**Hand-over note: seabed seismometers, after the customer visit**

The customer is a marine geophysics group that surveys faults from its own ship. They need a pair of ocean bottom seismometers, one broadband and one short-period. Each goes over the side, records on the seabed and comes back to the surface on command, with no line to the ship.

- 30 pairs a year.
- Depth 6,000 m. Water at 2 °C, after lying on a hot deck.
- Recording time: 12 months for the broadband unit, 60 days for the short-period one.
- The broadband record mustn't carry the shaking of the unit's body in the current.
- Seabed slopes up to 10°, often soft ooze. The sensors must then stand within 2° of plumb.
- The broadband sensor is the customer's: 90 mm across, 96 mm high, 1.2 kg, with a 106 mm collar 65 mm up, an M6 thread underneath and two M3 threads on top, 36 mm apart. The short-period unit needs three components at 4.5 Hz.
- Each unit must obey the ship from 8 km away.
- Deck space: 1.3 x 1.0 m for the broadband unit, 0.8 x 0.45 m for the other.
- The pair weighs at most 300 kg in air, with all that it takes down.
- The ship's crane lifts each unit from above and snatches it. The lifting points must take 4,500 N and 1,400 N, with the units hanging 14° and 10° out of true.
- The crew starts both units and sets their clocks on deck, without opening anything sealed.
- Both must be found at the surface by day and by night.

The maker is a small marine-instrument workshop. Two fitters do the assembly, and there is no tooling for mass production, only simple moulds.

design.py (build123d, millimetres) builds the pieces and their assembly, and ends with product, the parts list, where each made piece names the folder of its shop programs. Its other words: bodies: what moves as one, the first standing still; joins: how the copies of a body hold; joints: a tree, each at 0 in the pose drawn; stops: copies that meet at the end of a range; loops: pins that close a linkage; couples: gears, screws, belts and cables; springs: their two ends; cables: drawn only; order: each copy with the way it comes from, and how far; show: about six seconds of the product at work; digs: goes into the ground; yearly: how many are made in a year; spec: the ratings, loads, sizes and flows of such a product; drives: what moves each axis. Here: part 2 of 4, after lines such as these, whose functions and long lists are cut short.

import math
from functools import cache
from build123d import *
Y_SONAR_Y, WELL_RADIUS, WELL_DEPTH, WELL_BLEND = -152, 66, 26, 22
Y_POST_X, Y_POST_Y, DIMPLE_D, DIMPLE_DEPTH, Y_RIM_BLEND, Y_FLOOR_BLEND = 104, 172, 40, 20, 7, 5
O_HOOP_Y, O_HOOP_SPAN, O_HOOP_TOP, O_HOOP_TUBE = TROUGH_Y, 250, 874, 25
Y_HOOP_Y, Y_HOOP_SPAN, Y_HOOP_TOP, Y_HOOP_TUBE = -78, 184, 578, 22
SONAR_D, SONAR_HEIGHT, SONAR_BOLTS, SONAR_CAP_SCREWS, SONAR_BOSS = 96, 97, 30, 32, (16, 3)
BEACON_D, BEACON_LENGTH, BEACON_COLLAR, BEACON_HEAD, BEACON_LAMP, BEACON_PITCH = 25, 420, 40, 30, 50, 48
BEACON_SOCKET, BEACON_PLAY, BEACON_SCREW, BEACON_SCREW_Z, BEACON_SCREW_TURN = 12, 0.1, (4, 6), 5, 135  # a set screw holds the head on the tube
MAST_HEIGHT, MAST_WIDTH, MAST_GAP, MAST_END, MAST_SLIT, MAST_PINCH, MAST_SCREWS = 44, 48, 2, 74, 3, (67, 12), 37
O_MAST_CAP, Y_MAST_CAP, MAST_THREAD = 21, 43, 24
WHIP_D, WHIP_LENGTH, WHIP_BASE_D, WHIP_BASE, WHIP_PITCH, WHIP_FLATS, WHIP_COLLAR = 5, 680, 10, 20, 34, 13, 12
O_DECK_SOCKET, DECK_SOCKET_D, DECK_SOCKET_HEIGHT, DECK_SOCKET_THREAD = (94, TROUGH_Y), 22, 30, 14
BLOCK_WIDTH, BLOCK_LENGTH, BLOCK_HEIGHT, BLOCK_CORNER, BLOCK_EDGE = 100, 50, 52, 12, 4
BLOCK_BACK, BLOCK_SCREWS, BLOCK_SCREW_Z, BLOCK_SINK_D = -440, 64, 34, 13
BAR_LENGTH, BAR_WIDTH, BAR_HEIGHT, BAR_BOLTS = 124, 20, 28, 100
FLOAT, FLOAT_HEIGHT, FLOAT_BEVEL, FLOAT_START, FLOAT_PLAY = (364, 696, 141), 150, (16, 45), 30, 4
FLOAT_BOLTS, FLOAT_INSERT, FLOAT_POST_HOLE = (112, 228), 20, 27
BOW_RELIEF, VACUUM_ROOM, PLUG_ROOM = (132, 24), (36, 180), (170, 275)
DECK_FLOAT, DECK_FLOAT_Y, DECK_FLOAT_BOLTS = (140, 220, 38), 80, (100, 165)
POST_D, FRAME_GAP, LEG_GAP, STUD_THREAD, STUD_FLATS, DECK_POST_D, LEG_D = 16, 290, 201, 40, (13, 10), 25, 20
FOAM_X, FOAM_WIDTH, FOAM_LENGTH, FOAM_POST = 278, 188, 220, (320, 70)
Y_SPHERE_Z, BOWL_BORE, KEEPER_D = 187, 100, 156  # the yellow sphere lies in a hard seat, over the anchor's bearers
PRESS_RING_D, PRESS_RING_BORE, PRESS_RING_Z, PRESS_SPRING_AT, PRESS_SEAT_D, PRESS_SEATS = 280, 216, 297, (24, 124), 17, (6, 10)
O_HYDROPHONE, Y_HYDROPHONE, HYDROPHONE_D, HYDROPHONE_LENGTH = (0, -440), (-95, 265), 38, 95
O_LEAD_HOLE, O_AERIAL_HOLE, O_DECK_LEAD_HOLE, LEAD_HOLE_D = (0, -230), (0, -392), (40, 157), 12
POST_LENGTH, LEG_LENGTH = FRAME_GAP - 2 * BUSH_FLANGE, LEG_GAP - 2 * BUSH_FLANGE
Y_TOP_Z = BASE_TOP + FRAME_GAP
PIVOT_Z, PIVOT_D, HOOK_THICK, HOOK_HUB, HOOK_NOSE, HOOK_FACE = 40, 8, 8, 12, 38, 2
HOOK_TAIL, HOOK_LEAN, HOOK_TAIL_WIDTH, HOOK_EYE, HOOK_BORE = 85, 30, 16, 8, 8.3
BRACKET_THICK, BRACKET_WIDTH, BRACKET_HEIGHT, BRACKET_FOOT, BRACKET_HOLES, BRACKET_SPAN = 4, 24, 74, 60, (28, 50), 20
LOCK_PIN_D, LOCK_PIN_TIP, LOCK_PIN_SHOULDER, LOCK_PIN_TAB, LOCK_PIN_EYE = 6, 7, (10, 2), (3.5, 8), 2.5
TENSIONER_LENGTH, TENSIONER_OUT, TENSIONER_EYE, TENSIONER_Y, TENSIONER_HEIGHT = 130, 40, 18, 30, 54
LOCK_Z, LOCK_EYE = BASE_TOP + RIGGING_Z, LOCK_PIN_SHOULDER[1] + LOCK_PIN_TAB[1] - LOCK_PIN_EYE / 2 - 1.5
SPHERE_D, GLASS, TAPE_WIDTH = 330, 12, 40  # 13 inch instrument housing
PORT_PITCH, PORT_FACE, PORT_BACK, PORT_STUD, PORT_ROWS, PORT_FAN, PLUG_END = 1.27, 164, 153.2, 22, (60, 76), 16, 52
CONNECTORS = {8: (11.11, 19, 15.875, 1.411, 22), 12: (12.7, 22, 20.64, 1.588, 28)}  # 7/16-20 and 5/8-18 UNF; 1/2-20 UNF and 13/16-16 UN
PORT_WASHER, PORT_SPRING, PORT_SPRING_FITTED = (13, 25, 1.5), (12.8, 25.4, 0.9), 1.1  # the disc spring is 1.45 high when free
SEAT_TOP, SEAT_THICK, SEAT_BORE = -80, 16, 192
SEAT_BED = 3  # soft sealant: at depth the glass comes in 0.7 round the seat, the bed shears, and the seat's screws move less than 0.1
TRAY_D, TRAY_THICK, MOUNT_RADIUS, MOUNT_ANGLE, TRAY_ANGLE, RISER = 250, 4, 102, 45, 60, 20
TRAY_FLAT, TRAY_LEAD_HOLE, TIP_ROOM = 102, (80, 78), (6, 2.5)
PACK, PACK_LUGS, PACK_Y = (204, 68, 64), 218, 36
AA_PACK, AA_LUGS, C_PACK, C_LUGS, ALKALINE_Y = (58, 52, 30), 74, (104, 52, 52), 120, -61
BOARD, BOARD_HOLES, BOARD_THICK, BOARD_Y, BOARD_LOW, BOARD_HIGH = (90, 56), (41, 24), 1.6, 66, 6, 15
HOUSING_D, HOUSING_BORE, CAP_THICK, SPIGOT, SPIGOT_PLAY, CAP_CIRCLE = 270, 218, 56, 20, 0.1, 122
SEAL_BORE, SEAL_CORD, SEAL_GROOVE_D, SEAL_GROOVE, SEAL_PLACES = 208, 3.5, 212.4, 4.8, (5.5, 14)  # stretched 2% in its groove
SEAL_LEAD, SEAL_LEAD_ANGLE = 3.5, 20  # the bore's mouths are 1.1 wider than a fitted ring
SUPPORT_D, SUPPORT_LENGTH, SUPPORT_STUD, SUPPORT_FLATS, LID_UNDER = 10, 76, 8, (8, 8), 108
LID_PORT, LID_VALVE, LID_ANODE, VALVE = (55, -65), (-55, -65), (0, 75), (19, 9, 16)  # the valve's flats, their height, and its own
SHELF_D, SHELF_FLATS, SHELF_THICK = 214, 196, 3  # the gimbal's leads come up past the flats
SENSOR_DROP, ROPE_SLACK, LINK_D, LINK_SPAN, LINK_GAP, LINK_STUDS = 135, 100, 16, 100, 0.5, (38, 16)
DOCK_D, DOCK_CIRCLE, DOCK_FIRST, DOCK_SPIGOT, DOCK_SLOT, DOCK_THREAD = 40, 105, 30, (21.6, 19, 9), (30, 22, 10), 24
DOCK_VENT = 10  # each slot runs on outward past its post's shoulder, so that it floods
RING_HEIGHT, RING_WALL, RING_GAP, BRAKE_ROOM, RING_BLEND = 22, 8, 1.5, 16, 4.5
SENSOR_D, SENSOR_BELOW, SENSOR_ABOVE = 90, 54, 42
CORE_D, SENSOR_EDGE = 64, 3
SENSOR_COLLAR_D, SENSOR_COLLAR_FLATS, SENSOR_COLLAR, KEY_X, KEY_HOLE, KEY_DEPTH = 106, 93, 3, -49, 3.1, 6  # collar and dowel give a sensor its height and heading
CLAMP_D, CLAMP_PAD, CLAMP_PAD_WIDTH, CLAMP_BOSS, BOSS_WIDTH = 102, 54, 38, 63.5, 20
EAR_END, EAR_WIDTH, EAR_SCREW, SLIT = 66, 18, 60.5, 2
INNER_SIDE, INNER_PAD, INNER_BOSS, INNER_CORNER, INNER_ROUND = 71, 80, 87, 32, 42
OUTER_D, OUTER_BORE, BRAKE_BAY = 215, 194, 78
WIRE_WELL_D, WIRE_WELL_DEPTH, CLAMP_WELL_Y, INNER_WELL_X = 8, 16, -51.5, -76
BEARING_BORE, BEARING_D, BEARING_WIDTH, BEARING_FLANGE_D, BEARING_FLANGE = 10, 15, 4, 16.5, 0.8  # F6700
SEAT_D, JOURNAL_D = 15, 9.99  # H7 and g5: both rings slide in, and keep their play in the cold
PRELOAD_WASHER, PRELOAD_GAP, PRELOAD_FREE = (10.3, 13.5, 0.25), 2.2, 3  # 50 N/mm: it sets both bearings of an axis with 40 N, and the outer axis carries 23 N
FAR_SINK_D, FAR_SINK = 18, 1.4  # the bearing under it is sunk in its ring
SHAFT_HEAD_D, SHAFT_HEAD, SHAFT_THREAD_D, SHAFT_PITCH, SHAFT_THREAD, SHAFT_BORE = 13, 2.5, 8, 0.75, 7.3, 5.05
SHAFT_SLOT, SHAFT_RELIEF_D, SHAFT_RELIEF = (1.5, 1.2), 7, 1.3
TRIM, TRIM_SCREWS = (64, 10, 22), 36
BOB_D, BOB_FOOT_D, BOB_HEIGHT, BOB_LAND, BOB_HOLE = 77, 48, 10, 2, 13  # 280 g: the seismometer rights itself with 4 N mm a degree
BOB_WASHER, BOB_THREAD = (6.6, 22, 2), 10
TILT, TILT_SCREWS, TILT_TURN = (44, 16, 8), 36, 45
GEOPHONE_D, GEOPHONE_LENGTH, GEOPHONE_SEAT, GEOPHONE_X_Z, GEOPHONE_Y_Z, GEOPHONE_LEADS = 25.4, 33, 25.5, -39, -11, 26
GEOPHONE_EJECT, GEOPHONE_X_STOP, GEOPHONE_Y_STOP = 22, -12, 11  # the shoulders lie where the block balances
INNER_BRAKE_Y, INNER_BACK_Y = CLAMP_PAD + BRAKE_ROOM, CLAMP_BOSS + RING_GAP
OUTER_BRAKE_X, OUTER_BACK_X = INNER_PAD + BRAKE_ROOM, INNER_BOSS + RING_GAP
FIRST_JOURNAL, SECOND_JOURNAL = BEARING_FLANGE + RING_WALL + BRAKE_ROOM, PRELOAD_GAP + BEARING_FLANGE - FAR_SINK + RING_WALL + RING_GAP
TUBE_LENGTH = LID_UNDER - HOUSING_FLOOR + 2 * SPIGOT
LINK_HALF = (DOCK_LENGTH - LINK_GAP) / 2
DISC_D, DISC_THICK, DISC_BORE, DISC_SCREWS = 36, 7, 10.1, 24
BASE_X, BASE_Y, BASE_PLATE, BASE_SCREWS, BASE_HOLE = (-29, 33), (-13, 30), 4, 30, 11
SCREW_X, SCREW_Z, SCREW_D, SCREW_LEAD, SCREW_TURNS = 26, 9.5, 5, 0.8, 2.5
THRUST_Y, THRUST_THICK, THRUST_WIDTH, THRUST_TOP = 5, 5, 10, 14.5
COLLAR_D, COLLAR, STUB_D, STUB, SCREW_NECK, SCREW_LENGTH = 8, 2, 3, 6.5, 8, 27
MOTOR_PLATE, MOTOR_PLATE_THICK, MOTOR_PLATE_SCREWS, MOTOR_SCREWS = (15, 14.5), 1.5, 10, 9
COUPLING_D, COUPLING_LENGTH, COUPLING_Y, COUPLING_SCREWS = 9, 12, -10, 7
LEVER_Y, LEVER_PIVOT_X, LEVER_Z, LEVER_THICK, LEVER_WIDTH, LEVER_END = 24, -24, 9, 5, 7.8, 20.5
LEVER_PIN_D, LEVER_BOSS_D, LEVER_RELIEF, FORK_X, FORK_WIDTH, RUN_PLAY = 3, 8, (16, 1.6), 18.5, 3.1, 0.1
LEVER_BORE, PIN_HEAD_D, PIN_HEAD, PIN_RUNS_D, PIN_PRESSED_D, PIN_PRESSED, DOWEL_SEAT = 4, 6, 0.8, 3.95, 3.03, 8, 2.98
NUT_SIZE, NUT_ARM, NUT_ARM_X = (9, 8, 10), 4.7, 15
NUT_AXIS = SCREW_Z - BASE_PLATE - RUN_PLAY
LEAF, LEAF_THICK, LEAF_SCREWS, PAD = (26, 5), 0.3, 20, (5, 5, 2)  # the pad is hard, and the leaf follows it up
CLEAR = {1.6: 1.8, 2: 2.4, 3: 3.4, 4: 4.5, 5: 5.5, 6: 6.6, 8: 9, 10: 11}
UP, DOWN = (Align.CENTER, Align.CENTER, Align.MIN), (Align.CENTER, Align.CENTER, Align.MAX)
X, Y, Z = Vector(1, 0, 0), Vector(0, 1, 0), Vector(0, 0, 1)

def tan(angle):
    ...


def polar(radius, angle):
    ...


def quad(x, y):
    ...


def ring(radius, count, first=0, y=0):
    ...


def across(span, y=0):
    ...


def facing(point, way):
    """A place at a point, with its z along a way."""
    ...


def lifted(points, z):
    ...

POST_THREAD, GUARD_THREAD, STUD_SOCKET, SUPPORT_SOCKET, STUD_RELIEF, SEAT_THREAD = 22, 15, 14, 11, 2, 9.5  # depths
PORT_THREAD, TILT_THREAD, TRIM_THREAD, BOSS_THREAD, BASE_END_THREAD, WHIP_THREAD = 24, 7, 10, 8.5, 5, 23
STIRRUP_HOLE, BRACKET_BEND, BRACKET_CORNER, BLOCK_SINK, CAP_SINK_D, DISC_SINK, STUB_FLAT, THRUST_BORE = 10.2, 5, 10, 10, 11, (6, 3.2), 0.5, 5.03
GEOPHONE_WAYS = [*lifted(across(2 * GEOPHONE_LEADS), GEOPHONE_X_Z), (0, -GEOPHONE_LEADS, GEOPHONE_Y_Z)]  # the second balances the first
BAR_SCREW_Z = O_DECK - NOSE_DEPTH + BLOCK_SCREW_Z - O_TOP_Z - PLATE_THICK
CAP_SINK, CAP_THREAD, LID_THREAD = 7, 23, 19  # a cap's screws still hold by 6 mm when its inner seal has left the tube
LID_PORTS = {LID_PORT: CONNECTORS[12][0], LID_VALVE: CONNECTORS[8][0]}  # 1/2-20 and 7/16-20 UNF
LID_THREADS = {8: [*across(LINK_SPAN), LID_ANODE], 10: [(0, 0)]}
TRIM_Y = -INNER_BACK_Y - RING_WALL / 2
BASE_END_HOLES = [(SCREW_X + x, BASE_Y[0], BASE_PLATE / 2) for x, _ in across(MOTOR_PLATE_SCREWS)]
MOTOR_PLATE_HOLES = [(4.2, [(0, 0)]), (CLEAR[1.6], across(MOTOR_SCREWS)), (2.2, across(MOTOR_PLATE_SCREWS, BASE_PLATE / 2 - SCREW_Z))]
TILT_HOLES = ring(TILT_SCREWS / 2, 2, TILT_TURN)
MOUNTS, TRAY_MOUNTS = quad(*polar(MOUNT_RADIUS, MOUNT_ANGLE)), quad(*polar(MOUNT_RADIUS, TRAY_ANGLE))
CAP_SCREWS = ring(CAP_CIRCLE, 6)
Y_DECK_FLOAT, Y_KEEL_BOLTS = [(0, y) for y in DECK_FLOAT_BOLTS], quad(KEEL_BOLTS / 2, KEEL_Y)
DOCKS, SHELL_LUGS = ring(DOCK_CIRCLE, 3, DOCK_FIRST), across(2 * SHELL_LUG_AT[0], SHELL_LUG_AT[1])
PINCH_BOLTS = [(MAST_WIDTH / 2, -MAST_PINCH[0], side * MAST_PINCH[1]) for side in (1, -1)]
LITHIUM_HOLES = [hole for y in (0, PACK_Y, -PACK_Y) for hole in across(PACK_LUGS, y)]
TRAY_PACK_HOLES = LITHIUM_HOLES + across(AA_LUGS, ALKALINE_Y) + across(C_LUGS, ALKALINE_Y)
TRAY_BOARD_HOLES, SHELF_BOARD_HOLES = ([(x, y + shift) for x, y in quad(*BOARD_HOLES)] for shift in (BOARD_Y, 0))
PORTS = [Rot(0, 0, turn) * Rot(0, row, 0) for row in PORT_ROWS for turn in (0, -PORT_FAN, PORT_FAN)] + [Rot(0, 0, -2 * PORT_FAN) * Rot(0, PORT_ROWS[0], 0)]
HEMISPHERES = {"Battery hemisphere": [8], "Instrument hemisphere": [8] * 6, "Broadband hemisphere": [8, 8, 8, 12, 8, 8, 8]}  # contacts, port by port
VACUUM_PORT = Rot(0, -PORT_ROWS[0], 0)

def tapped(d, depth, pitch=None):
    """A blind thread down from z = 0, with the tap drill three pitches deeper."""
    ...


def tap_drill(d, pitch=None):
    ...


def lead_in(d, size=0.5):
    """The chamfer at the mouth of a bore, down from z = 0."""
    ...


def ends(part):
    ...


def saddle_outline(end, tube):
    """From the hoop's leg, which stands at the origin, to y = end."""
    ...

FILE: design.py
def mast_clamp(tube):
    """A saddle for the hoop's leg, and a slit collar for the beacon."""
    with BuildPart() as clamp:
        extrude(saddle_outline(-MAST_END, tube), MAST_HEIGHT / 2, both=True)
        with Locations((0, -BEACON_PITCH, 0)):
            Hole(BEACON_D / 2)
            Box(MAST_SLIT, MAST_END, MAST_HEIGHT, align=(Align.CENTER, Align.MAX, Align.CENTER), mode=Mode.SUBTRACT)
        with Locations([facing(at, X) for at in PINCH_BOLTS]):
            CounterBoreHole(5 / 2, CLEAR[5] / 2, MAST_WIDTH / 2, MAST_WIDTH + 1)  # M5 beyond the slit
        with Locations([facing((x, -MAST_GAP / 2, 0), Y) for x, _ in across(MAST_SCREWS)]):
            add(tapped(5, MAST_THREAD), mode=Mode.SUBTRACT)
    return clamp.part


def make_orange_mast_clamp():
    return mast_clamp(O_HOOP_TUBE)


def make_yellow_mast_clamp():
    return mast_clamp(Y_HOOP_TUBE)


def mast_cap(end, tube):
    with BuildPart() as cap:
        extrude(saddle_outline(end, tube), MAST_HEIGHT / 2, both=True)
        with Locations([facing((x, end, 0), Y) for x, _ in across(MAST_SCREWS)]):
            Hole(CLEAR[5] / 2)
    return cap.part


def make_orange_mast_cap():
    return mast_cap(O_MAST_CAP, O_HOOP_TUBE)


def make_yellow_mast_cap():
    """Also carries the whip aerial"""
    with BuildPart() as cap:
        add(mast_cap(Y_MAST_CAP, Y_HOOP_TUBE))
        with Locations((0, WHIP_PITCH, MAST_HEIGHT / 2)):
            add(tapped(WHIP_BASE_D, WHIP_THREAD), mode=Mode.SUBTRACT)
    return cap.part


def block_outline(past=0):
    with BuildSketch() as plan:
        with Locations((0, past)):
            Rectangle(BLOCK_WIDTH, BLOCK_LENGTH + past, align=(Align.CENTER, Align.MAX))
        fillet(plan.vertices().group_by(Axis.Y)[0], BLOCK_CORNER)
    return plan.sketch


def make_nose_block():
    """Holds the shell's nose down."""
    with BuildPart() as block:
        extrude(block_outline(), BLOCK_HEIGHT)
        fillet(block.edges().group_by(Axis.Z)[-1].filter_by(lambda edge: edge.center().Y < -1), BLOCK_EDGE)
        with Locations([facing((x, -BLOCK_LENGTH, BLOCK_SCREW_Z), -Y) for x, _ in across(BLOCK_SCREWS)]):
            CounterBoreHole(CLEAR[6] / 2, BLOCK_SINK_D / 2, BLOCK_SINK)
    return block.part


def make_nose_bar():
    """Carries the whip aerial and the nose block."""
    with BuildPart() as bar:
        with BuildSketch():
            RectangleRounded(BAR_LENGTH, BAR_WIDTH, 2)
            Circle(WHIP_BASE_D / 2, mode=Mode.SUBTRACT)  # M10
            with Locations(across(BAR_BOLTS)):
                Circle(6 / 2, mode=Mode.SUBTRACT)  # M6
        extrude(amount=BAR_HEIGHT)
        with Locations([facing((x, -BAR_WIDTH / 2, BAR_SCREW_Z), -Y) for x, _ in across(BLOCK_SCREWS)]):
            Hole(6 / 2)
    return bar.part


# In the spheres


def make_sphere_seat():
    """Bedded in soft sealant in the lower hemisphere."""
    with BuildPart() as seat:
        with BuildSketch(Plane.XZ):
            with Locations((0, -SEAT_TOP)):
                Circle(SPHERE_D / 2 - GLASS - SEAT_BED)
            with Locations((SEAT_BORE / 2, 0)):
                Rectangle(SPHERE_D, SEAT_THICK, align=(Align.MIN, Align.MAX), mode=Mode.INTERSECT)
        revolve(axis=Axis.Z)
        with Locations(MOUNTS + TRAY_MOUNTS):
            add(tapped(4, SEAT_THREAD), mode=Mode.SUBTRACT)
        with Locations(LITHIUM_HOLES):  # room for the tips of the packs' screws
            Cylinder(TIP_ROOM[0] / 2, TIP_ROOM[1], align=DOWN, mode=Mode.SUBTRACT)
    return seat.part


def make_seat_bed():
    with BuildPart() as bed:
        with BuildSketch(Plane.XZ):
            with Locations((0, -SEAT_TOP)):
                Circle(SPHERE_D / 2 - GLASS)
                Circle(SPHERE_D / 2 - GLASS - SEAT_BED, mode=Mode.SUBTRACT)
            Rectangle(SPHERE_D, SEAT_THICK, align=(Align.MIN, Align.MAX), mode=Mode.INTERSECT)
        revolve(axis=Axis.Z)
    return bed.part


def make_tray():
    with BuildPart() as tray:
        with BuildSketch():
            Circle(TRAY_D / 2)
            with Locations((0, TRAY_FLAT)):  # leaves room for the leads to the ports
                Rectangle(TRAY_D, TRAY_D, align=(Align.CENTER, Align.MIN), mode=Mode.SUBTRACT)
            for d, points in ((LEAD_HOLE_D, across(2 * TRAY_LEAD_HOLE[0], TRAY_LEAD_HOLE[1])), (CLEAR[4], TRAY_MOUNTS), (4, TRAY_PACK_HOLES), (3, TRAY_BOARD_HOLES)):
                with Locations(points):
                    Circle(d / 2, mode=Mode.SUBTRACT)
        extrude(amount=TRAY_THICK)
    return tray.part


def bare_board():
    with BuildPart() as board:
        with BuildSketch():
            Rectangle(*BOARD)
            with Locations(quad(*BOARD_HOLES)):
                Circle(3.2 / 2, mode=Mode.SUBTRACT)
        extrude(amount=BOARD_THICK)
    return board.part


def make_recorder_board():
    return bare_board()


def make_geophone_recorder_board():
    return bare_board()


def make_release_board():
    return bare_board()


def make_levelling_board():
    return bare_board()


# Sensor housing


def make_housing_tube():
    with BuildPart() as tube:
        Cylinder(HOUSING_D / 2, TUBE_LENGTH, align=UP)
        chamfer(ends(tube), 1)
        Hole(HOUSING_BORE / 2)
        with Locations(facing((0, 0, 0), -Z), facing((0, 0, TUBE_LENGTH), Z)):  # leads the O-rings in
            Cone(HOUSING_BORE / 2, HOUSING_BORE / 2 + SEAL_LEAD * tan(SEAL_LEAD_ANGLE), SEAL_LEAD, align=DOWN, mode=Mode.SUBTRACT)
        with Locations([facing((x, y, z), way) for x, y in CAP_SCREWS for z, way in ((0, -Z), (TUBE_LENGTH, Z))]):
            add(tapped(6, CAP_THREAD), mode=Mode.SUBTRACT)
    return tube.part


def housing_cap():
    """Its dry face is z = 0, its wet face is up."""
    with BuildPart() as cap:
        Cylinder((HOUSING_BORE - SPIGOT_PLAY) / 2, SPIGOT, align=UP)
        with Locations((0, 0, SPIGOT)):
            Cylinder(HOUSING_D / 2, CAP_THICK - SPIGOT, align=UP)
        chamfer(ends(cap), 1)
        with BuildSketch(*[Plane.XY.offset(z - SEAL_GROOVE / 2) for z in SEAL_PLACES]):
            Circle(HOUSING_D / 2)
            Circle(SEAL_GROOVE_D / 2, mode=Mode.SUBTRACT)
        extrude(amount=SEAL_GROOVE, mode=Mode.SUBTRACT)
        with Locations(lifted(CAP_SCREWS, CAP_THICK)):
            CounterBoreHole(CLEAR[6] / 2, CAP_SINK_D / 2, CAP_SINK)
    return cap.part


def make_housing_floor():
    with BuildPart() as floor:
        add(housing_cap())
        with Locations([facing((x, y, 0), -Z) for x, y in MOUNTS]):
            add(tapped(4, SUPPORT_STUD + 2), mode=Mode.SUBTRACT)
    return floor.part


def dock_slots():
    with BuildSketch(Plane.XY.offset(CAP_THICK)) as slots:
        with PolarLocations(DOCK_CIRCLE + DOCK_VENT / 2, len(DOCKS), DOCK_FIRST):
            SlotOverall(DOCK_SLOT[0] + DOCK_VENT, DOCK_SLOT[1])
    return slots.sketch


def make_housing_lid():
    with BuildPart() as lid:
        add(housing_cap())
        extrude(dock_slots(), -DOCK_SLOT[2], mode=Mode.SUBTRACT)
        for d, points in LID_THREADS.items():
            with Locations(lifted(points, CAP_THICK)):
                add(tapped(d, LID_THREAD), mode=Mode.SUBTRACT)
        for at, stud in LID_PORTS.items():
            with Locations((*at, CAP_THICK)):
                Cylinder(stud / 2, PORT_THREAD, align=DOWN, mode=Mode.SUBTRACT)
                Hole(tap_drill(stud, PORT_PITCH) / 2)
    return lid.part


def make_board_shelf():
    """Carries the levelling board over the gimbal, and keeps the lid's slack lead off it."""
    with BuildPart() as shelf:
        with BuildSketch():
            Circle(SHELF_D / 2)
            Rectangle(SHELF_FLATS, SHELF_D + 1, mode=Mode.INTERSECT)
            for d, points in ((CLEAR[4], TRAY_MOUNTS), (3, SHELF_BOARD_HOLES)):
                with Locations(points):
                    Circle(d / 2, mode=Mode.SUBTRACT)
        extrude(amount=SHELF_THICK)
    return shelf.part


# Gimbal


def inside_corners(sketch):
    """The vertices at which an outline turns into the material."""
    face = sketch.face()
    around = lambda v: sum(face.is_inside((v.X + x, v.Y + y, 0)) for x, y in ring(0.2, 24, 7))
    return [v for v in face.vertices() if around(v) > 13]


def clamp_ring_outline():
    with BuildSketch() as plan:
        Circle(CLAMP_D / 2)
        Rectangle(CLAMP_PAD_WIDTH, CLAMP_PAD, align=(Align.CENTER, Align.MIN))
        Rectangle(BOSS_WIDTH, CLAMP_BOSS, align=(Align.CENTER, Align.MAX))
        Rectangle(2 * EAR_END, EAR_WIDTH)  # the plain ear balances the slit one
        fillet(inside_corners(plan.sketch_local), RING_BLEND)
        Circle(SENSOR_D / 2, mode=Mode.SUBTRACT)
    return plan.sketch


def make_clamp_ring():
    with BuildPart() as clamp:
        extrude(clamp_ring_outline(), RING_HEIGHT / 2, both=True)
        with Locations((0, 0, RING_HEIGHT / 2)):
            add(lead_in(SENSOR_D), mode=Mode.SUBTRACT)
        with Locations((0, CLAMP_WELL_Y, RING_HEIGHT / 2)):
            Cylinder(WIRE_WELL_D / 2, WIRE_WELL_DEPTH, align=DOWN, mode=Mode.SUBTRACT)
        with Locations(facing((0, CLAMP_PAD, 0), Y)):
            Hole(SHAFT_THREAD_D / 2, 14)
        with Locations(facing((0, -CLAMP_BOSS, 0), -Y)):
            add(tapped(SHAFT_THREAD_D, BOSS_THREAD, SHAFT_PITCH), mode=Mode.SUBTRACT)
        with Locations((KEY_X, 0, RING_HEIGHT / 2)):
            Cylinder(DOWEL_SEAT / 2, KEY_DEPTH, align=DOWN, mode=Mode.SUBTRACT)
        with Locations([facing((x, CLAMP_PAD, 0), Y) for x, _ in across(DISC_SCREWS)]):
            Hole(3 / 2, 14)  # M3
        with Locations(facing((EAR_SCREW, EAR_WIDTH / 2, 0), Y)):
            CounterBoreHole(4 / 2, CLEAR[4] / 2, EAR_WIDTH / 2, EAR_WIDTH + 1)  # M4 beyond the slit
        Box(EAR_END, SLIT, RING_HEIGHT, align=(Align.MIN, Align.CENTER, Align.CENTER), mode=Mode.SUBTRACT)
    return clamp.part


def inner_ring_outline():
    length, middle = INNER_BRAKE_Y + INNER_BACK_Y, (INNER_BRAKE_Y - INNER_BACK_Y) / 2
    with BuildSketch() as plan:
        with Locations((0, middle)):
            RectangleRounded(2 * INNER_PAD, length + 2 * RING_WALL, INNER_ROUND)
        Rectangle(INNER_BOSS, BOSS_WIDTH, align=(Align.MAX, Align.CENTER))
        fillet(inside_corners(plan.sketch_local), RING_BLEND)
        with Locations((0, middle)):
            RectangleRounded(2 * INNER_SIDE, length, INNER_CORNER, mode=Mode.SUBTRACT)
    return plan.sketch


def make_inner_ring():
    seats = [facing((0, INNER_BRAKE_Y + RING_WALL, 0), Y), facing((0, FAR_SINK - INNER_BACK_Y - RING_WALL, 0), -Y)]
    with BuildPart() as inner:
        extrude(inner_ring_outline(), RING_HEIGHT / 2, both=True)
        with Locations(seats[1]):
            Cylinder(FAR_SINK_D / 2, FAR_SINK, align=UP, mode=Mode.SUBTRACT)
        with Locations(seats):
            Hole(SEAT_D / 2, 2 * RING_WALL)
            add(lead_in(SEAT_D, 0.3), mode=Mode.SUBTRACT)
        with Locations([facing((x, INNER_BRAKE_Y + RING_WALL, 0), Y) for x, _ in across(BASE_SCREWS)]):
            Hole(CLEAR[3] / 2, 2 * RING_WALL)
        with Locations((INNER_WELL_X, 0, RING_HEIGHT / 2)):
            Cylinder(WIRE_WELL_D / 2, WIRE_WELL_DEPTH, align=DOWN, mode=Mode.SUBTRACT)
        with Locations(facing((INNER_PAD, 0, 0), X)):
            Hole(SHAFT_THREAD_D / 2, 14)
        with Locations(facing((-INNER_BOSS, 0, 0), -X)):
            add(tapped(SHAFT_THREAD_D, BOSS_THREAD, SHAFT_PITCH), mode=Mode.SUBTRACT)
        with Locations([facing((INNER_PAD, y, 0), X) for y, _ in across(DISC_SCREWS)]):
            Hole(3 / 2, 14)  # M3
        with Locations([facing((x, y, -RING_HEIGHT / 2), -Z) for x, y in across(TRIM_SCREWS, TRIM_Y)]):
            add(tapped(3, TRIM_THREAD), mode=Mode.SUBTRACT)
    return inner.part


def outer_ring_outline():
    with BuildSketch() as room:
        Circle(OUTER_BORE / 2)
        with Locations((-OUTER_BACK_X, 0)):
            Rectangle(OUTER_BACK_X + OUTER_BRAKE_X, OUTER_D, align=(Align.MIN, Align.CENTER), mode=Mode.INTERSECT)
        RectangleRounded(OUTER_BRAKE_X, BRAKE_BAY, RING_BLEND, align=(Align.MIN, Align.CENTER))
        fillet(room.vertices().group_by(Axis.X)[0], 2 * RING_BLEND)
    with BuildSketch() as plan:
        Circle(OUTER_D / 2)
        with Locations((-OUTER_BACK_X - RING_WALL, 0)):
            Rectangle(OUTER_BACK_X + OUTER_BRAKE_X + 2 * RING_WALL, 2 * OUTER_D, align=(Align.MIN, Align.CENTER), mode=Mode.INTERSECT)
        add(room.sketch, mode=Mode.SUBTRACT)
    return plan.sketch


def make_outer_ring():
    seats = [facing((OUTER_BRAKE_X + RING_WALL, 0, 0), X), facing((FAR_SINK - OUTER_BACK_X - RING_WALL, 0, 0), -X)]
    with BuildPart() as outer:
        extrude(outer_ring_outline(), RING_HEIGHT / 2, both=True)
        with Locations(seats[1]):
            Cylinder(FAR_SINK_D / 2, FAR_SINK, align=UP, mode=Mode.SUBTRACT)
        with Locations(seats):
            Hole(SEAT_D / 2, 2 * RING_WALL)
            add(lead_in(SEAT_D, 0.3), mode=Mode.SUBTRACT)
        with Locations([facing((OUTER_BRAKE_X + RING_WALL, y, 0), X) for y, _ in across(BASE_SCREWS)]):
            Hole(CLEAR[3] / 2, 2 * RING_WALL)
        with Locations(MOUNTS):
            Hole(CLEAR[4] / 2)
        with Locations(lifted(TRAY_MOUNTS, RING_HEIGHT / 2)):
            add(tapped(4, SUPPORT_STUD + 2), mode=Mode.SUBTRACT)
    return outer.part


def stub_shaft(journal, bore):
    """A shoulder screw: its head bears at z = 0 on the bearing's inner ring or its preload washer, its shoulder on the ring that it carries. It is set with thread-locker."""
    with BuildPart() as shaft:
        Cylinder(SHAFT_HEAD_D / 2, SHAFT_HEAD, align=UP)
        Cylinder(JOURNAL_D / 2, journal, align=DOWN)
        chamfer(ends(shaft), 0.3)
        Cylinder(SHAFT_THREAD_D / 2, journal + SHAFT_THREAD, align=DOWN)
        chamfer(shaft.edges().group_by(Axis.Z)[0], 0.5)
        with BuildSketch(Plane.XY.offset(-journal)):
            Circle(JOURNAL_D / 2)
            Circle(SHAFT_RELIEF_D / 2, mode=Mode.SUBTRACT)
        extrude(amount=-SHAFT_RELIEF, mode=Mode.SUBTRACT)
        with Locations((0, 0, SHAFT_HEAD)):
            Box(2 * SHAFT_HEAD_D, *SHAFT_SLOT, align=DOWN, mode=Mode.SUBTRACT)
        if bore:
            Hole(bore / 2)
    return shaft.part


def make_first_shaft():
    return stub_shaft(FIRST_JOURNAL, 0)


def make_second_shaft():
    return stub_shaft(SECOND_JOURNAL, SHAFT_BORE)

def make_trim_weight():
    """Balances the inner brake and its disc about the outer axis. It is faced to suit, until the sensor hangs level."""
    with BuildPart() as weight:
        with BuildSketch():
            RectangleRounded(*TRIM[:2], 2)
            with Locations(across(TRIM_SCREWS)):
                Circle(CLEAR[3] / 2, mode=Mode.SUBTRACT)
        extrude(amount=TRIM[2])
    return weight.part


def make_bob():
    """Hangs under the seismometer. Its hole lets it slide 3.5 every way under its screw, which trims both axes until the sensor hangs level."""
    with BuildPart() as bob:
        Cylinder(BOB_D / 2, BOB_LAND, align=DOWN)
        with Locations((0, 0, -BOB_LAND)):
            Cone(BOB_FOOT_D / 2, BOB_D / 2, BOB_HEIGHT - BOB_LAND, align=DOWN)
        Hole(BOB_HOLE / 2)
    return bob.part


def sensor_blank(top_d):
    """Full and heavy below its collar, which lies on the clamp ring."""
    with BuildPart() as blank:
        with Locations((0, 0, -SENSOR_BELOW)):
            Cylinder(SENSOR_D / 2, SENSOR_BELOW + RING_HEIGHT / 2, align=UP)
            Cylinder(top_d / 2, SENSOR_BELOW + SENSOR_ABOVE, align=UP)
        chamfer(blank.edges().group_by(Axis.Z)[0], SENSOR_EDGE)
        chamfer(blank.edges().group_by(Axis.Z)[-1], 1)
        with Locations((0, 0, RING_HEIGHT / 2)):
            Cylinder(SENSOR_COLLAR_D / 2, SENSOR_COLLAR, align=UP)
    return blank.part


def sensor_body(top_d):
    with BuildPart() as body:
        add(sensor_blank(top_d))
        Box(2 * SENSOR_COLLAR_D, SENSOR_COLLAR_FLATS, 4 * SENSOR_BELOW, mode=Mode.INTERSECT)  # clears the wire well and the brake
        with Locations((KEY_X, 0, RING_HEIGHT / 2)):
            Cylinder(KEY_HOLE / 2, SENSOR_COLLAR, align=UP, mode=Mode.SUBTRACT)
    return body.part


GEOPHONE_STOPS = [((GEOPHONE_X_STOP, 0, GEOPHONE_X_Z), X), ((0, GEOPHONE_Y_STOP, GEOPHONE_Y_Z), -Y)]  # each shoulder, and the way to its seat's mouth


def make_geophone_block():
    with BuildPart() as block:
        add(sensor_body(CORE_D))
        with Locations([facing(*stop) for stop in GEOPHONE_STOPS]):
            Cylinder(GEOPHONE_SEAT / 2, SENSOR_D, align=UP, mode=Mode.SUBTRACT)
            Hole(GEOPHONE_EJECT / 2)
        with Locations((0, 0, SENSOR_ABOVE)):
            Cylinder(GEOPHONE_SEAT / 2, GEOPHONE_LENGTH + 1, align=DOWN, mode=Mode.SUBTRACT)
            add(lead_in(GEOPHONE_SEAT), mode=Mode.SUBTRACT)
        for x, y, z in GEOPHONE_WAYS:
            with Locations((x, y, SENSOR_ABOVE)):
                Cylinder(WIRE_WELL_D / 2, SENSOR_ABOVE - z, align=DOWN, mode=Mode.SUBTRACT)
        with Locations(lifted(TILT_HOLES, SENSOR_ABOVE)):
            add(tapped(3, TILT_THREAD), mode=Mode.SUBTRACT)
    return block.part


# Brake


def make_brake_disc():
    with BuildPart() as disc:
        Cylinder(DISC_D / 2, DISC_THICK, align=UP)
        Hole(DISC_BORE / 2)
        chamfer(ends(disc), 0.3)
        with Locations(lifted(across(DISC_SCREWS), DISC_THICK)):
            CounterBoreHole(CLEAR[3] / 2, DISC_SINK[0] / 2, DISC_SINK[1])
    return disc.part


def brake_base_outline():
    with BuildSketch() as plan:
        with Locations((sum(BASE_X) / 2, sum(BASE_Y) / 2)):
            RectangleRounded(BASE_X[1] - BASE_X[0], BASE_Y[1] - BASE_Y[0], 1)
    return plan.sketch


def make_brake_base():
    with BuildPart() as base:
        extrude(brake_base_outline(), BASE_PLATE)
        with Locations((SCREW_X, THRUST_Y + THRUST_THICK / 2, 0)):  # takes the screw's thrust
            Box(THRUST_WIDTH, THRUST_THICK, THRUST_TOP, align=UP)
        with Locations((LEVER_PIVOT_X, LEVER_Y, 0)):
            Cylinder(LEVER_BOSS_D / 2, LEVER_Z - RUN_PLAY, align=UP)
            Hole(LEVER_PIN_D / 2)
        with Locations(facing((SCREW_X, THRUST_Y, SCREW_Z), -Y)):
            Hole(THRUST_BORE / 2, THRUST_THICK)
        Hole(BASE_HOLE / 2)
        with Locations(across(BASE_SCREWS)):
            Hole(3 / 2)  # M3
        with Locations([facing(point, -Y) for point in BASE_END_HOLES]):
            add(tapped(2, BASE_END_THREAD), mode=Mode.SUBTRACT)
    return base.part


def make_motor_bracket():
    with BuildPart() as bracket:
        with BuildSketch():
            with Locations((0, MOTOR_PLATE[1] / 2 - SCREW_Z)):
                RectangleRounded(*MOTOR_PLATE, 1)
            for d, points in MOTOR_PLATE_HOLES:
                with Locations(points):
                    Circle(d / 2, mode=Mode.SUBTRACT)
        extrude(amount=MOTOR_PLATE_THICK)
    return bracket.part


def make_brake_screw():
    """The collar's thrust face is z = 0."""
    with BuildPart() as screw:
        Cylinder(SCREW_D / 2, SCREW_LENGTH, align=UP)
        Cylinder(COLLAR_D / 2, COLLAR, align=DOWN)
        Cylinder(STUB_D / 2, COLLAR + STUB, align=DOWN)
        chamfer(ends(screw), 0.4)
        with Locations((0, STUB_D / 2 - STUB_FLAT, -COLLAR - 1)):  # for the coupling's set screw
            Box(STUB_D, STUB_D, STUB, align=(Align.CENTER, Align.MIN, Align.MAX), mode=Mode.SUBTRACT)
    return screw.part


def make_brake_nut():
    """Slides on the base; its arm carries the pin that works the lever."""
    width, length, height = NUT_SIZE
    with BuildPart() as nut:
        Box(width, length, height, align=UP)
        with Locations((NUT_ARM_X - SCREW_X, 0, 0)):
            Box(SCREW_X - NUT_ARM_X, length, NUT_ARM, align=(Align.MIN, Align.CENTER, Align.MIN))
        with Locations((FORK_X - SCREW_X, 0, 0)):
            Hole(DOWEL_SEAT / 2)
        with Locations(facing((0, 0, NUT_AXIS), Y)):
            Hole(SCREW_D / 2)
    return nut.part


def lever_outline():
    length = LEVER_END - LEVER_PIVOT_X
    with BuildSketch() as side:
        with Locations((LEVER_PIVOT_X, 0)):
            Circle(LEVER_WIDTH / 2)
            Rectangle(length, LEVER_WIDTH, align=(Align.MIN, Align.CENTER))
        with Locations((0, -LEVER_WIDTH / 2 + LEVER_RELIEF[1])):  # room for the diaphragm to give
            RectangleRounded(LEVER_RELIEF[0], LEVER_WIDTH, 1.5, align=(Align.CENTER, Align.MAX), mode=Mode.SUBTRACT)
        with Locations((FORK_X + 2, 0)):
            SlotCenterToCenter(5, FORK_WIDTH, mode=Mode.SUBTRACT)
    return side.sketch


def make_brake_lever():
    with BuildPart() as lever:
        extrude(lever_outline(), LEVER_THICK)
        with Locations((LEVER_PIVOT_X, 0, 0)):
            Hole(LEVER_BORE / 2)
        with Locations([facing((x, 0, LEVER_THICK / 2), Y) for x, _ in across(LEAF_SCREWS)]):
            Hole(2 / 2)  # M2
    return lever.part


def make_lever_pin():
    with BuildPart() as pin:
        Cylinder(PIN_HEAD_D / 2, PIN_HEAD, align=UP)
        Cylinder(PIN_RUNS_D / 2, LEVER_THICK + 2 * RUN_PLAY, align=DOWN)
        with Locations((0, 0, -LEVER_THICK - 2 * RUN_PLAY)):
            Cylinder(PIN_PRESSED_D / 2, PIN_PRESSED, align=DOWN)
        chamfer(pin.edges().group_by(Axis.Z)[0], 0.3)
    return pin.part


def make_diaphragm():
    with BuildPart() as leaf:
        with BuildSketch():
            RectangleRounded(*LEAF, 1)
            with Locations(across(LEAF_SCREWS)):
                Circle(2.2 / 2, mode=Mode.SUBTRACT)
        extrude(amount=LEAF_THICK)
    return leaf.part


def make_brake_pad():
    with BuildPart() as pad:
        Box(*PAD, align=UP)
    return pad.part


# Standard parts

CAP_HEAD = {1.6: (3, 1.5), 2: (3.8, 1.5), 3: (5.5, 2.5), 4: (7, 3), 5: (8.5, 4), 6: (10, 5), 8: (13, 6)}  # head, key
BUTTON_HEAD = {3: (5.7, 1.65, 2), 4: (7.6, 2.2, 2.5), 5: (9.5, 2.75, 3), 6: (10.5, 3.3, 4), 8: (14, 4.4, 5)}  # head, height, key
FLANGE_HEAD = {6: (14.2, 6.6, 10), 8: (18, 8.1, 13), 10: (22.3, 9.2, 15)}  # flange, height, flats
NUT = {5: (8, 4.7, 6.4), 6: (10, 5.2, 7.2), 8: (13, 6.8, 9.4), 10: (16, 8.4, 11.4)}  # flats, thread, height


def hexagon(flats, z0, z1):
    with BuildPart() as prism:
        with BuildSketch(Plane.XY.offset(z0)):
            RegularPolygon(flats / 2, 6, major_radius=False)
        extrude(amount=z1 - z0)
    return prism.part


def make_cap_screw(d, length):
    head, key = CAP_HEAD[d]
    with BuildPart() as screw:
        Cylinder(head / 2, d, align=UP)
        Cylinder(d / 2, length, align=DOWN)
        add(hexagon(key, 0.45 * d, d), mode=Mode.SUBTRACT)
    return screw.part


def make_button_screw(d, length):
    head, height, key = BUTTON_HEAD[d]
    with BuildPart() as screw:
        with BuildSketch(Plane.XZ):
            with BuildLine():
                Polyline((0.2 * head, height), (0, height), (0, -length), (d / 2, -length), (d / 2, 0), (head / 2, 0), (head / 2, 0.15 * height))
                RadiusArc((head / 2, 0.15 * height), (0.2 * head, height), -0.6 * head)
            make_face()
        revolve(axis=Axis.Z)
        add(hexagon(key, 0.4 * height, height), mode=Mode.SUBTRACT)
    return screw.part


def make_flange_bolt(d, length):
    flange, height, flats = FLANGE_HEAD[d]
    with BuildPart() as bolt:
        Cylinder(flange / 2, 0.2 * height, align=UP)
        add(hexagon(flats, 0, height))
        Cylinder(d / 2, length, align=DOWN)
    return bolt.part


def make_set_screw(d, length):
    with BuildPart() as screw:
        Cylinder(d / 2, length, align=DOWN)
        add(hexagon(0.45 * d, -0.4 * length, 0), mode=Mode.SUBTRACT)
    return screw.part


def make_lock_nut(d):
    flats, thread, height = NUT[d]
    with BuildPart() as nut:
        add(hexagon(flats, 0, thread))
        Cylinder(0.47 * flats, height, align=UP)
        Hole(d / 2)
    return nut.part


def make_wing_nut():
    with BuildPart() as nut:
        Cone(8, 6.4, 10.4, align=UP)
        with BuildSketch(Plane.XZ):
            Polygon((5, 3.7), (20, 14), (20, 18.4), (13.6, 20.8), (5, 10.4), align=None)
            mirror(about=Plane.YZ)
        extrude(amount=1.6, both=True)
        Hole(8 / 2)
    return nut.part


def make_washer(bore, d, thick):
    with BuildPart() as washer:
        Cylinder(d / 2, thick, align=UP)
        Hole(bore / 2)
    return washer.part


def make_preload_washer():
    """A wave spring of three turns, crest on crest, between the bearing's inner ring and the shaft's head."""
    return make_washer(*PRELOAD_WASHER[:2], PRELOAD_GAP)


def make_port_spring():
    bore, d, thick = PORT_SPRING
    with BuildPart() as spring:
        with BuildSketch(Plane.XZ):
            Polygon((d / 2, 0), (d / 2, thick), (bore / 2, PORT_SPRING_FITTED), (bore / 2, PORT_SPRING_FITTED - thick), align=None)
        revolve(axis=Axis.Z)
    return spring.part


def make_dowel(d, length):
    with BuildPart() as dowel:
        Cylinder(d / 2, length, align=UP)
        chamfer(ends(dowel), 0.3)
    return dowel.part


def make_standoff(d, length, stud, flats):
    with BuildPart() as standoff:
        add(hexagon(flats, 0, length))
        Cylinder(d / 2, stud, align=DOWN)
        with Locations((0, 0, length)):
            Cylinder(d / 2, min(length - 1, 3.5 * d), align=DOWN, mode=Mode.SUBTRACT)
    return standoff.part


def make_hook_pin():
    with BuildPart() as pin:
        Cylinder(13 / 2, 5.5, align=UP)
        Cylinder(PIVOT_D / 2 - 0.02, BRACKET_SPAN, align=DOWN)
        Cylinder(6 / 2, BRACKET_SPAN + 11, align=DOWN)
        add(hexagon(4, 2.5, 5.5), mode=Mode.SUBTRACT)
    return pin.part


def make_lock_pin():
    """Its shoulder bears at z = 0; a sprung ball behind the far bracket keeps it in until its lanyard is pulled with 20 N."""
    (shoulder_d, shoulder), (tab, tab_length) = LOCK_PIN_SHOULDER, LOCK_PIN_TAB
    with BuildPart() as pin:
        Cylinder(LOCK_PIN_D / 2, shoulder + tab_length, align=UP)
        Box(tab, LOCK_PIN_D + 1, shoulder + tab_length, align=UP, mode=Mode.INTERSECT)
        with Locations(facing((0, 0, LOCK_EYE), X)):
            Hole(LOCK_PIN_EYE / 2)
        Cylinder(shoulder_d / 2, shoulder, align=UP)
        Cylinder(LOCK_PIN_D / 2, BRACKET_SPAN + LOCK_PIN_TIP, align=DOWN)
        chamfer(pin.edges().sort_by(Axis.Z)[0], 0.9)
    return pin.part


def make_eye_bolt(shank):
    with BuildPart() as bolt:
        Cylinder(10 / 2, shank, align=DOWN)
        Cylinder(25 / 2, 3.6, align=UP)
        with Locations((0, 0, 3.6)):
            Cone(12.2, 2.8, 4.4, align=UP)
        with Locations(facing((0, 0, 22.5), Y)):
            Torus(17.5, 5)
    return bolt.part


def make_tensioner():
    with BuildPart() as screw:
        Cylinder(8 / 2, TENSIONER_LENGTH, align=DOWN)
        with Locations(facing((0, 0, 0), X)):
            Cylinder(TENSIONER_EYE / 2, 9)
            Hole(4)
    return screw.part


def make_ring_terminal():
    with BuildPart() as terminal:
        with BuildSketch():
            Circle(8)
            Rectangle(20, 5, align=(Align.MIN, Align.CENTER))
            Circle(6.4 / 2, mode=Mode.SUBTRACT)
        extrude(amount=1)
        with Locations(facing((13, 0, 2), X)):
            Cylinder(2.4, 9, align=UP)
    return terminal.part


def make_eye_bush():
    """Its flange bears at z = 0; its barb springs out behind the hook."""
    shank, bore = HOOK_EYE / 2 - 0.05, 2.5
    with BuildPart() as bush:
        with BuildSketch(Plane.XZ) as wall:
            Polygon((bore, 1.5), (bore, -HOOK_THICK - 2), (shank - 0.2, -HOOK_THICK - 2), (shank + 0.45, -HOOK_THICK - 0.1), (shank, -HOOK_THICK - 0.1), (shank, 0), (5.5, 0), (5.5, 1.5), align=None)
            fillet(wall.vertices().group_by(Axis.X)[0], 1)
        revolve(axis=Axis.Z)
    return bush.part


def make_grommet():
    with BuildPart() as grommet:
        Cylinder(LEAD_HOLE_D / 2, TRAY_THICK, align=UP)
        Cone(LEAD_HOLE_D / 2 - 0.5, LEAD_HOLE_D / 2 + 0.6, 2, align=DOWN)  # the lip that springs out under the sheet
        with Locations((0, 0, TRAY_THICK)):
            Cylinder(LEAD_HOLE_D / 2 + 1.5, 1.5, align=UP)
        Hole(8 / 2)
    return grommet.part


def make_o_ring(bore, cord):
    with BuildPart() as seal:
        Torus((bore + cord) / 2, cord / 2)
    return seal.part


def make_bearing_outer():
    with BuildPart() as race:
        Cylinder(BEARING_D / 2, BEARING_WIDTH, align=DOWN)
        Cylinder(BEARING_FLANGE_D / 2, BEARING_FLANGE, align=DOWN)
        Hole(11.8 / 2)
        with Locations((0, 0, -BEARING_WIDTH / 2)):  # the race
            Cylinder(13.6 / 2, 1.64, mode=Mode.SUBTRACT)
        Cylinder(13.8 / 2, 0.4, align=DOWN, mode=Mode.SUBTRACT)  # the shield lies below the face
    return race.part


def make_bearing_inner():
    with BuildPart() as race:
        Cylinder(11.6 / 2, BEARING_WIDTH, align=DOWN)
        with Locations((0, 0, -BEARING_WIDTH / 2)):
            Cylinder(13.56 / 2, 1.6)
        Hole(BEARING_BORE / 2)
    return race.part


# Bought units


GEAR_MOTOR_MICRO_W = 12  # width
GEAR_MOTOR_MICRO_H = 10  # thickness over the flats
GEAR_MOTOR_MICRO_GEARS = 9  # gearbox length
GEAR_MOTOR_MICRO_CAN = 15  # motor length behind the gearbox
GEAR_MOTOR_MICRO_BACK = 27  # length behind the front, terminals or encoder included
GEAR_MOTOR_MICRO_SHAFT = 3  # shaft diameter
GEAR_MOTOR_MICRO_FLAT = 2.5  # shaft over its flat
GEAR_MOTOR_MICRO_SHAFT_L = 10  # shaft length from the front
GEAR_MOTOR_MICRO_BOSS = 4  # boss round the shaft, diameter
GEAR_MOTOR_MICRO_BOSS_H = 0.8  # boss height
GEAR_MOTOR_MICRO_APART = 9  # the two M1.6 threads, centre to centre
GEAR_MOTOR_MICRO_ENCODER = 0  # width of the encoder's board, 0 without


def make_gear_motor_micro_motor():
    end = -GEAR_MOTOR_MICRO_GEARS - GEAR_MOTOR_MICRO_CAN
    top = Align.CENTER, Align.CENTER, Align.MAX
    with BuildPart() as motor:
        Box(GEAR_MOTOR_MICRO_W, GEAR_MOTOR_MICRO_H, 1.5, align=top)  # front plate
        with Locations((0, 0, -GEAR_MOTOR_MICRO_GEARS + 1)):
            Box(GEAR_MOTOR_MICRO_W, GEAR_MOTOR_MICRO_H, 1, align=top)
        with Locations((GEAR_MOTOR_MICRO_W / 2 - 1.1, 1.1 - GEAR_MOTOR_MICRO_H / 2, -0.5), (1.1 - GEAR_MOTOR_MICRO_W / 2, GEAR_MOTOR_MICRO_H / 2 - 1.1, -0.5)):
            Cylinder(1, GEAR_MOTOR_MICRO_GEARS - 1, align=top)  # posts between the plates
        with Locations((-1.8, -1.8, 0.8 - GEAR_MOTOR_MICRO_GEARS)):
            Cylinder(2.9, 3.2, align=(Align.CENTER, Align.CENTER, Align.MIN))  # a middle gear
        Cylinder(GEAR_MOTOR_MICRO_BOSS / 2, GEAR_MOTOR_MICRO_BOSS_H, align=(Align.CENTER, Align.CENTER, Align.MIN))
        Cylinder(GEAR_MOTOR_MICRO_SHAFT / 2 + 0.03, 4, mode=Mode.SUBTRACT)
        with Locations((-GEAR_MOTOR_MICRO_APART / 2, 0, 0), (GEAR_MOTOR_MICRO_APART / 2, 0, 0)):
            Cylinder(0.8, 4, mode=Mode.SUBTRACT)
        with BuildSketch(Plane.XY.offset(-GEAR_MOTOR_MICRO_GEARS)):
            Circle(GEAR_MOTOR_MICRO_W / 2)
            Rectangle(GEAR_MOTOR_MICRO_W + 1, GEAR_MOTOR_MICRO_H, mode=Mode.INTERSECT)
        extrude(amount=-GEAR_MOTOR_MICRO_CAN)
        with Locations((0, 0, end)):
            Cylinder(2.5, 1, align=top)  # rear bearing
        with Locations((-4, 0, end), (4, 0, end)):
            Box(0.4, 1.8, 3, align=top)  # terminals
        if GEAR_MOTOR_MICRO_ENCODER:
            with Locations((0, 0, end - 2)):
                Box(GEAR_MOTOR_MICRO_ENCODER, GEAR_MOTOR_MICRO_H, 1, align=top)
                Cylinder(0.5, 4, align=top)
            with Locations((0, 0, -GEAR_MOTOR_MICRO_BACK)):
                Cylinder(3.8, 3, align=(Align.CENTER, Align.CENTER, Align.MIN))  # magnet on the motor's rear shaft
    return motor.part


def make_gear_motor_micro_shaft():
    with BuildPart() as shaft:
        with Locations((0, 0, -4.5)):
            Cylinder(GEAR_MOTOR_MICRO_SHAFT / 2, GEAR_MOTOR_MICRO_SHAFT_L + 4.5, align=(Align.CENTER, Align.CENTER, Align.MIN))
        with Locations((0, GEAR_MOTOR_MICRO_FLAT - GEAR_MOTOR_MICRO_SHAFT / 2, GEAR_MOTOR_MICRO_BOSS_H + 0.2)):
            Box(GEAR_MOTOR_MICRO_SHAFT, GEAR_MOTOR_MICRO_SHAFT, GEAR_MOTOR_MICRO_SHAFT_L, align=(Align.CENTER, Align.MIN, Align.MIN), mode=Mode.SUBTRACT)
        with BuildSketch(Plane.XY.offset(-4.5)):
            Circle(3.3)
            with PolarLocations(3.5, 22):
                Rectangle(0.9, 0.5)  # teeth of the last gear
        extrude(amount=2.8)
    return shaft.part


COUPLING_HOLES = [(0, COUPLING_D / 2, (COUPLING_LENGTH + side * COUPLING_SCREWS) / 2) for side in (-1, 1)]


def make_coupling():
    with BuildPart() as coupling:
        Cylinder(COUPLING_D / 2, COUPLING_LENGTH, align=UP)
        Hole(STUB_D / 2)
        for side in (1, -1):  # the beams that let it flex
            with Locations((-side * 2, 0, COUPLING_LENGTH / 2 + side * 0.7)):
                Box(COUPLING_D, COUPLING_D, 0.4, mode=Mode.SUBTRACT)
        with Locations([facing(point, Y) for point in COUPLING_HOLES]):
            Cylinder(2 / 2, COUPLING_D / 2, align=DOWN, mode=Mode.SUBTRACT)
    return coupling.part


def make_seismometer():
    with BuildPart() as sensor:
        add(sensor_body(SENSOR_D))
        with Locations(lifted(TILT_HOLES, SENSOR_ABOVE)):
            Cylinder(3 / 2, 7, align=DOWN, mode=Mode.SUBTRACT)
        with Locations((0, 0, -SENSOR_BELOW)):  # its mounting thread, M6
            Cylinder(6 / 2, BOB_THREAD, align=UP, mode=Mode.SUBTRACT)
        with Locations((0, -GEOPHONE_LEADS, SENSOR_ABOVE)):  # socket
            Cylinder(5, 4, align=UP)
    return sensor.part


def make_geophone():
    with BuildPart() as geophone:
        Cylinder(GEOPHONE_D / 2, GEOPHONE_LENGTH, align=UP)
    return geophone.part


def make_tilt_sensor():
    with BuildPart() as sensor:
        with BuildSketch():
            RectangleRounded(*TILT[:2], 3)
            with Locations(across(TILT_SCREWS)):
                Circle(CLEAR[3] / 2, mode=Mode.SUBTRACT)
        extrude(amount=3)
        Box(TILT_SCREWS - 10, TILT[1], TILT[2], align=UP)
    return sensor.part


def hemisphere(ports, side=1):
    """ports lists (place, contacts)."""
    with BuildPart() as glass:
        with BuildSketch(Plane.XZ):
            Circle(SPHERE_D / 2)
            Circle(SPHERE_D / 2 - GLASS, mode=Mode.SUBTRACT)
            Rectangle(SPHERE_D, SPHERE_D, align=(Align.MIN, Align.MIN if side > 0 else Align.MAX), mode=Mode.INTERSECT)
        revolve(axis=Axis.Z)
        for port, contacts in ports:  # drilled, with a ground flat on either side
            stud, flats = CONNECTORS[contacts][:2]
            with Locations(port * Pos(0, 0, PORT_FACE)):
                Cylinder(flats / 2 + 3, 5, align=UP, mode=Mode.SUBTRACT)
                Cylinder(stud / 2 + 0.15, 2 * GLASS, align=DOWN, mode=Mode.SUBTRACT)
            with Locations(port * Pos(0, 0, PORT_BACK)):
                Cylinder(PORT_SPRING[1] / 2 + 0.3, 5, align=DOWN, mode=Mode.SUBTRACT)
    return glass.part


def make_lower_hemisphere():
    return hemisphere([], -1)


def make_upper_hemisphere(kind):
    return hemisphere([*zip(PORTS, HEMISPHERES[kind]), (VACUUM_PORT, 8)])


def make_equator_tape():
    with BuildPart() as tape:
        with BuildSketch(Plane.XZ):
            Circle(SPHERE_D / 2 + 1.5)
            Circle(SPHERE_D / 2, mode=Mode.SUBTRACT)
            Rectangle(SPHERE_D, TAPE_WIDTH, align=(Align.MIN, Align.CENTER), mode=Mode.INTERSECT)
        revolve(axis=Axis.Z)
    return tape.part


def make_bulkhead(contacts):
    stud, flats, sleeve = CONNECTORS[contacts][:3]
    with BuildPart() as socket:
        add(hexagon(flats, 0, 10))
        Cylinder(sleeve / 2, 24, align=UP)
        Cylinder(stud / 2, PORT_STUD, align=DOWN)
    return socket.part


def make_vacuum_port():
    stud, flats = CONNECTORS[8][:2]
    with BuildPart() as port:
        add(hexagon(flats, 0, 8))
        Cylinder(7, 14, align=UP)
        Cylinder(stud / 2, PORT_STUD, align=DOWN)
    return port.part


def make_relief_valve():
    """Through it the housing is evacuated for a leak test, filled with dry nitrogen, and bled before it is opened."""
    flats, hexagon_height, height = VALVE
    with BuildPart() as valve:
        add(hexagon(flats, 0, hexagon_height))
        Cylinder(flats / 2 - 1, height, align=UP)
        chamfer(valve.edges().group_by(Axis.Z)[-1], 1)
        Cylinder(LID_PORTS[LID_VALVE] / 2, PORT_STUD, align=DOWN)
    return valve.part


def make_port_nut(contacts):
    stud, flats = CONNECTORS[contacts][:2]
    with BuildPart() as nut:
        add(hexagon(flats - 3, 0, 6))
        Hole(stud / 2)
    return nut.part


def make_plug(contacts):
    """From its bulkhead's seat."""
    sleeve, _, d = CONNECTORS[contacts][2:]
    with BuildPart() as plug:
        with Locations((0, 0, 10)):
            Cylinder(d / 2, 26, align=UP)
            chamfer(ends(plug), 1)
            Cylinder(d / 2 - 5, PLUG_END - 10, align=UP)
            Cylinder(sleeve / 2, 14, align=UP, mode=Mode.SUBTRACT)
    return plug.part


def make_deck_socket():
    """USB, the GPS time pulse and the link that starts recorder and release, within reach under the hoop; its lead leaves at the side."""
    with BuildPart() as socket:
        Cylinder(DECK_SOCKET_D / 2, DECK_SOCKET_HEIGHT + 10, align=UP)
        Cylinder(CONNECTORS[8][2] / 2, DECK_SOCKET_HEIGHT + 24, align=UP)
        Cylinder(6 / 2, DECK_SOCKET_THREAD, align=UP, mode=Mode.SUBTRACT)
    return socket.part


def pack(size, lugs, corner):
    with BuildPart() as cells:
        with BuildSketch():
            RectangleRounded(*size[:2], corner)
        extrude(amount=size[2])
        with BuildSketch():
            SlotCenterToCenter(lugs, 10)
            with Locations(across(lugs)):
                Circle(CLEAR[4] / 2, mode=Mode.SUBTRACT)
        extrude(amount=3)
    return cells.part


def make_lithium_pack():
    return pack(PACK, PACK_LUGS, 17)


def make_small_alkaline_pack():
    return pack(AA_PACK, AA_LUGS, 3)


def make_large_alkaline_pack():
    return pack(C_PACK, C_LUGS, 13)


def make_transducer():
    with BuildPart() as sonar:
        Cylinder(SONAR_D / 2, SONAR_HEIGHT, align=UP)
        fillet(sonar.edges().group_by(Axis.Z)[-1], 5)
        with Locations(lifted(ring(SONAR_CAP_SCREWS, 4, 70), SONAR_HEIGHT)):  # the screws of its cap
            add(make_button_screw(8, 1))
        Cylinder(SONAR_BOSS[0] / 2, SONAR_HEIGHT + SONAR_BOSS[1], align=UP)  # the boss in its middle
        with Locations(ring(SONAR_BOLTS, 3, 90)):
            Cylinder(6 / 2, 14, align=UP, mode=Mode.SUBTRACT)
    return sonar.part


def make_hydrophone():
    with BuildPart() as phone:
        Cylinder(HYDROPHONE_D / 2, HYDROPHONE_LENGTH, align=UP)
        fillet(phone.edges().group_by(Axis.Z)[-1], 12)
        Cylinder(8 / 2, 20, align=UP, mode=Mode.SUBTRACT)
    return phone.part


def make_beacon():
    with BuildPart() as beacon:
        Cylinder(BEACON_D / 2, BEACON_LENGTH - BEACON_LAMP + BEACON_SOCKET, align=UP)
    return beacon.part


BEACON_SCREW_WAY = Vector(polar(1, BEACON_SCREW_TURN))


def beacon_screw(radius):
    return (*polar(radius, BEACON_SCREW_TURN), BEACON_SCREW_Z)


def make_beacon_head():
    """The lamp, on its collar, with the pressure switch on top."""
    with BuildPart() as head:
        Cylinder(BEACON_COLLAR / 2, 18, align=UP)
        Cylinder(BEACON_HEAD / 2, 44, align=UP)
        chamfer(head.edges().group_by(Axis.Z)[-1], 3)
        Cylinder(8, BEACON_LAMP, align=UP)
        with Locations((0, 0, 18)), PolarLocations(BEACON_HEAD / 2 + 0.5, 6):  # the flutes of its lens
            Cylinder(2.5, BEACON_LAMP, align=UP, mode=Mode.SUBTRACT)
        Cylinder((BEACON_D + BEACON_PLAY) / 2, BEACON_SOCKET, align=UP, mode=Mode.SUBTRACT)
        with Locations(facing(beacon_screw(0), BEACON_SCREW_WAY)):
            Cylinder(BEACON_SCREW[0] / 2, BEACON_COLLAR, align=UP, mode=Mode.SUBTRACT)
    return head.part


def make_whip():
    """Its lead leaves the collar at the side."""
    with BuildPart() as whip:
        add(hexagon(WHIP_FLATS, 0, WHIP_COLLAR))
        Cylinder(WHIP_D / 2, WHIP_LENGTH, align=UP)
        Cylinder(WHIP_BASE_D / 2, WHIP_BASE, align=DOWN)
    return whip.part


def make_foam_block():
    with BuildPart() as foam:
        with BuildSketch():
            RectangleRounded(FOAM_WIDTH, FOAM_LENGTH, 10)
            with Locations([(FOAM_POST[0] - FOAM_X, y) for y, _ in across(2 * FOAM_POST[1])]):
                Circle(POST_D / 2 + 0.25, mode=Mode.SUBTRACT)
        extrude(amount=POST_LENGTH)
    return foam.part


def shaped_float(side):
    """Fills the yellow shell's bow (-1) or stern (1) round the sphere; it hangs under the top plate, at z = 0."""
    with BuildPart() as foam:
        with BuildSketch():
            RectangleRounded(*FLOAT)
        extrude(amount=-FLOAT_HEIGHT)
        chamfer(foam.edges().group_by(Axis.Z)[-1], *FLOAT_BEVEL, reference=foam.faces().sort_by(Axis.Z)[-1])
        split(bisect_by=Plane((0, side * FLOAT_START, 0), z_dir=Y * side))
        with Locations((0, 0, Y_SPHERE_Z - Y_TOP_Z)):
            Sphere(SPHERE_D / 2 + FLOAT_PLAY, mode=Mode.SUBTRACT)
        with BuildSketch():
            Circle(PRESS_RING_D / 2 + FLOAT_PLAY)
            with Locations(across(2 * Y_POST_X, side * Y_POST_Y)):
                Circle(FLOAT_POST_HOLE / 2)
            width, reach = PLUG_ROOM if side > 0 else VACUUM_ROOM
            RectangleRounded(width, 2 * reach, 15)
        extrude(amount=-FLOAT_HEIGHT, mode=Mode.SUBTRACT)
        if side < 0:  # room for the transducer's screws and lead
            with Locations((0, Y_SONAR_Y, 0)):
                Cylinder(BOW_RELIEF[0] / 2, BOW_RELIEF[1], align=DOWN, mode=Mode.SUBTRACT)
        with Locations(across(2 * FLOAT_BOLTS[0], side * FLOAT_BOLTS[1])):
            Cylinder(8 / 2, FLOAT_INSERT, align=DOWN, mode=Mode.SUBTRACT)
    return foam.part


def make_bow_float():
    return shaped_float(-1)


def make_stern_float():
    return shaped_float(1)


def make_deck_float():
    with BuildPart() as foam:
        with BuildSketch():
            with Locations((0, DECK_FLOAT_Y)):
                RectangleRounded(*DECK_FLOAT[:2], 25)
        extrude(amount=DECK_FLOAT[2])
        with Locations(Y_DECK_FLOAT):
            Cylinder(8 / 2, FLOAT_INSERT, align=UP, mode=Mode.SUBTRACT)
    return foam.part


def link_half(stud):
    """Half of the corroding link; it parts at z = 0."""
    with BuildPart() as half:
        Cone(3, LINK_D / 2, 14, align=UP)
        with Locations((0, 0, 14)):
            Cylinder(LINK_D / 2, LINK_HALF - 24, align=UP)
        add(hexagon(LINK_D + 1, LINK_HALF - 10, LINK_HALF))
        with Locations((0, 0, LINK_HALF)):
            Cylinder(8 / 2, stud, align=UP)
    return half.part


def make_link_top():
    return link_half(LINK_STUDS[0])


def make_link_bottom():
    return link_half(LINK_STUDS[1])


def make_anode():
    with BuildPart() as anode:
        Cone(25, 21, 20, align=UP)
        Cylinder(8 / 2, 16, align=DOWN)
    return anode.part


# Where every copy stands, what carries it, and the order in which it goes in

places, bodies, joins, joints, couples, loops, stops, drives, springs, cables, order = {}, {"seabed": []}, [], [], [], [], [], [], [], [], []
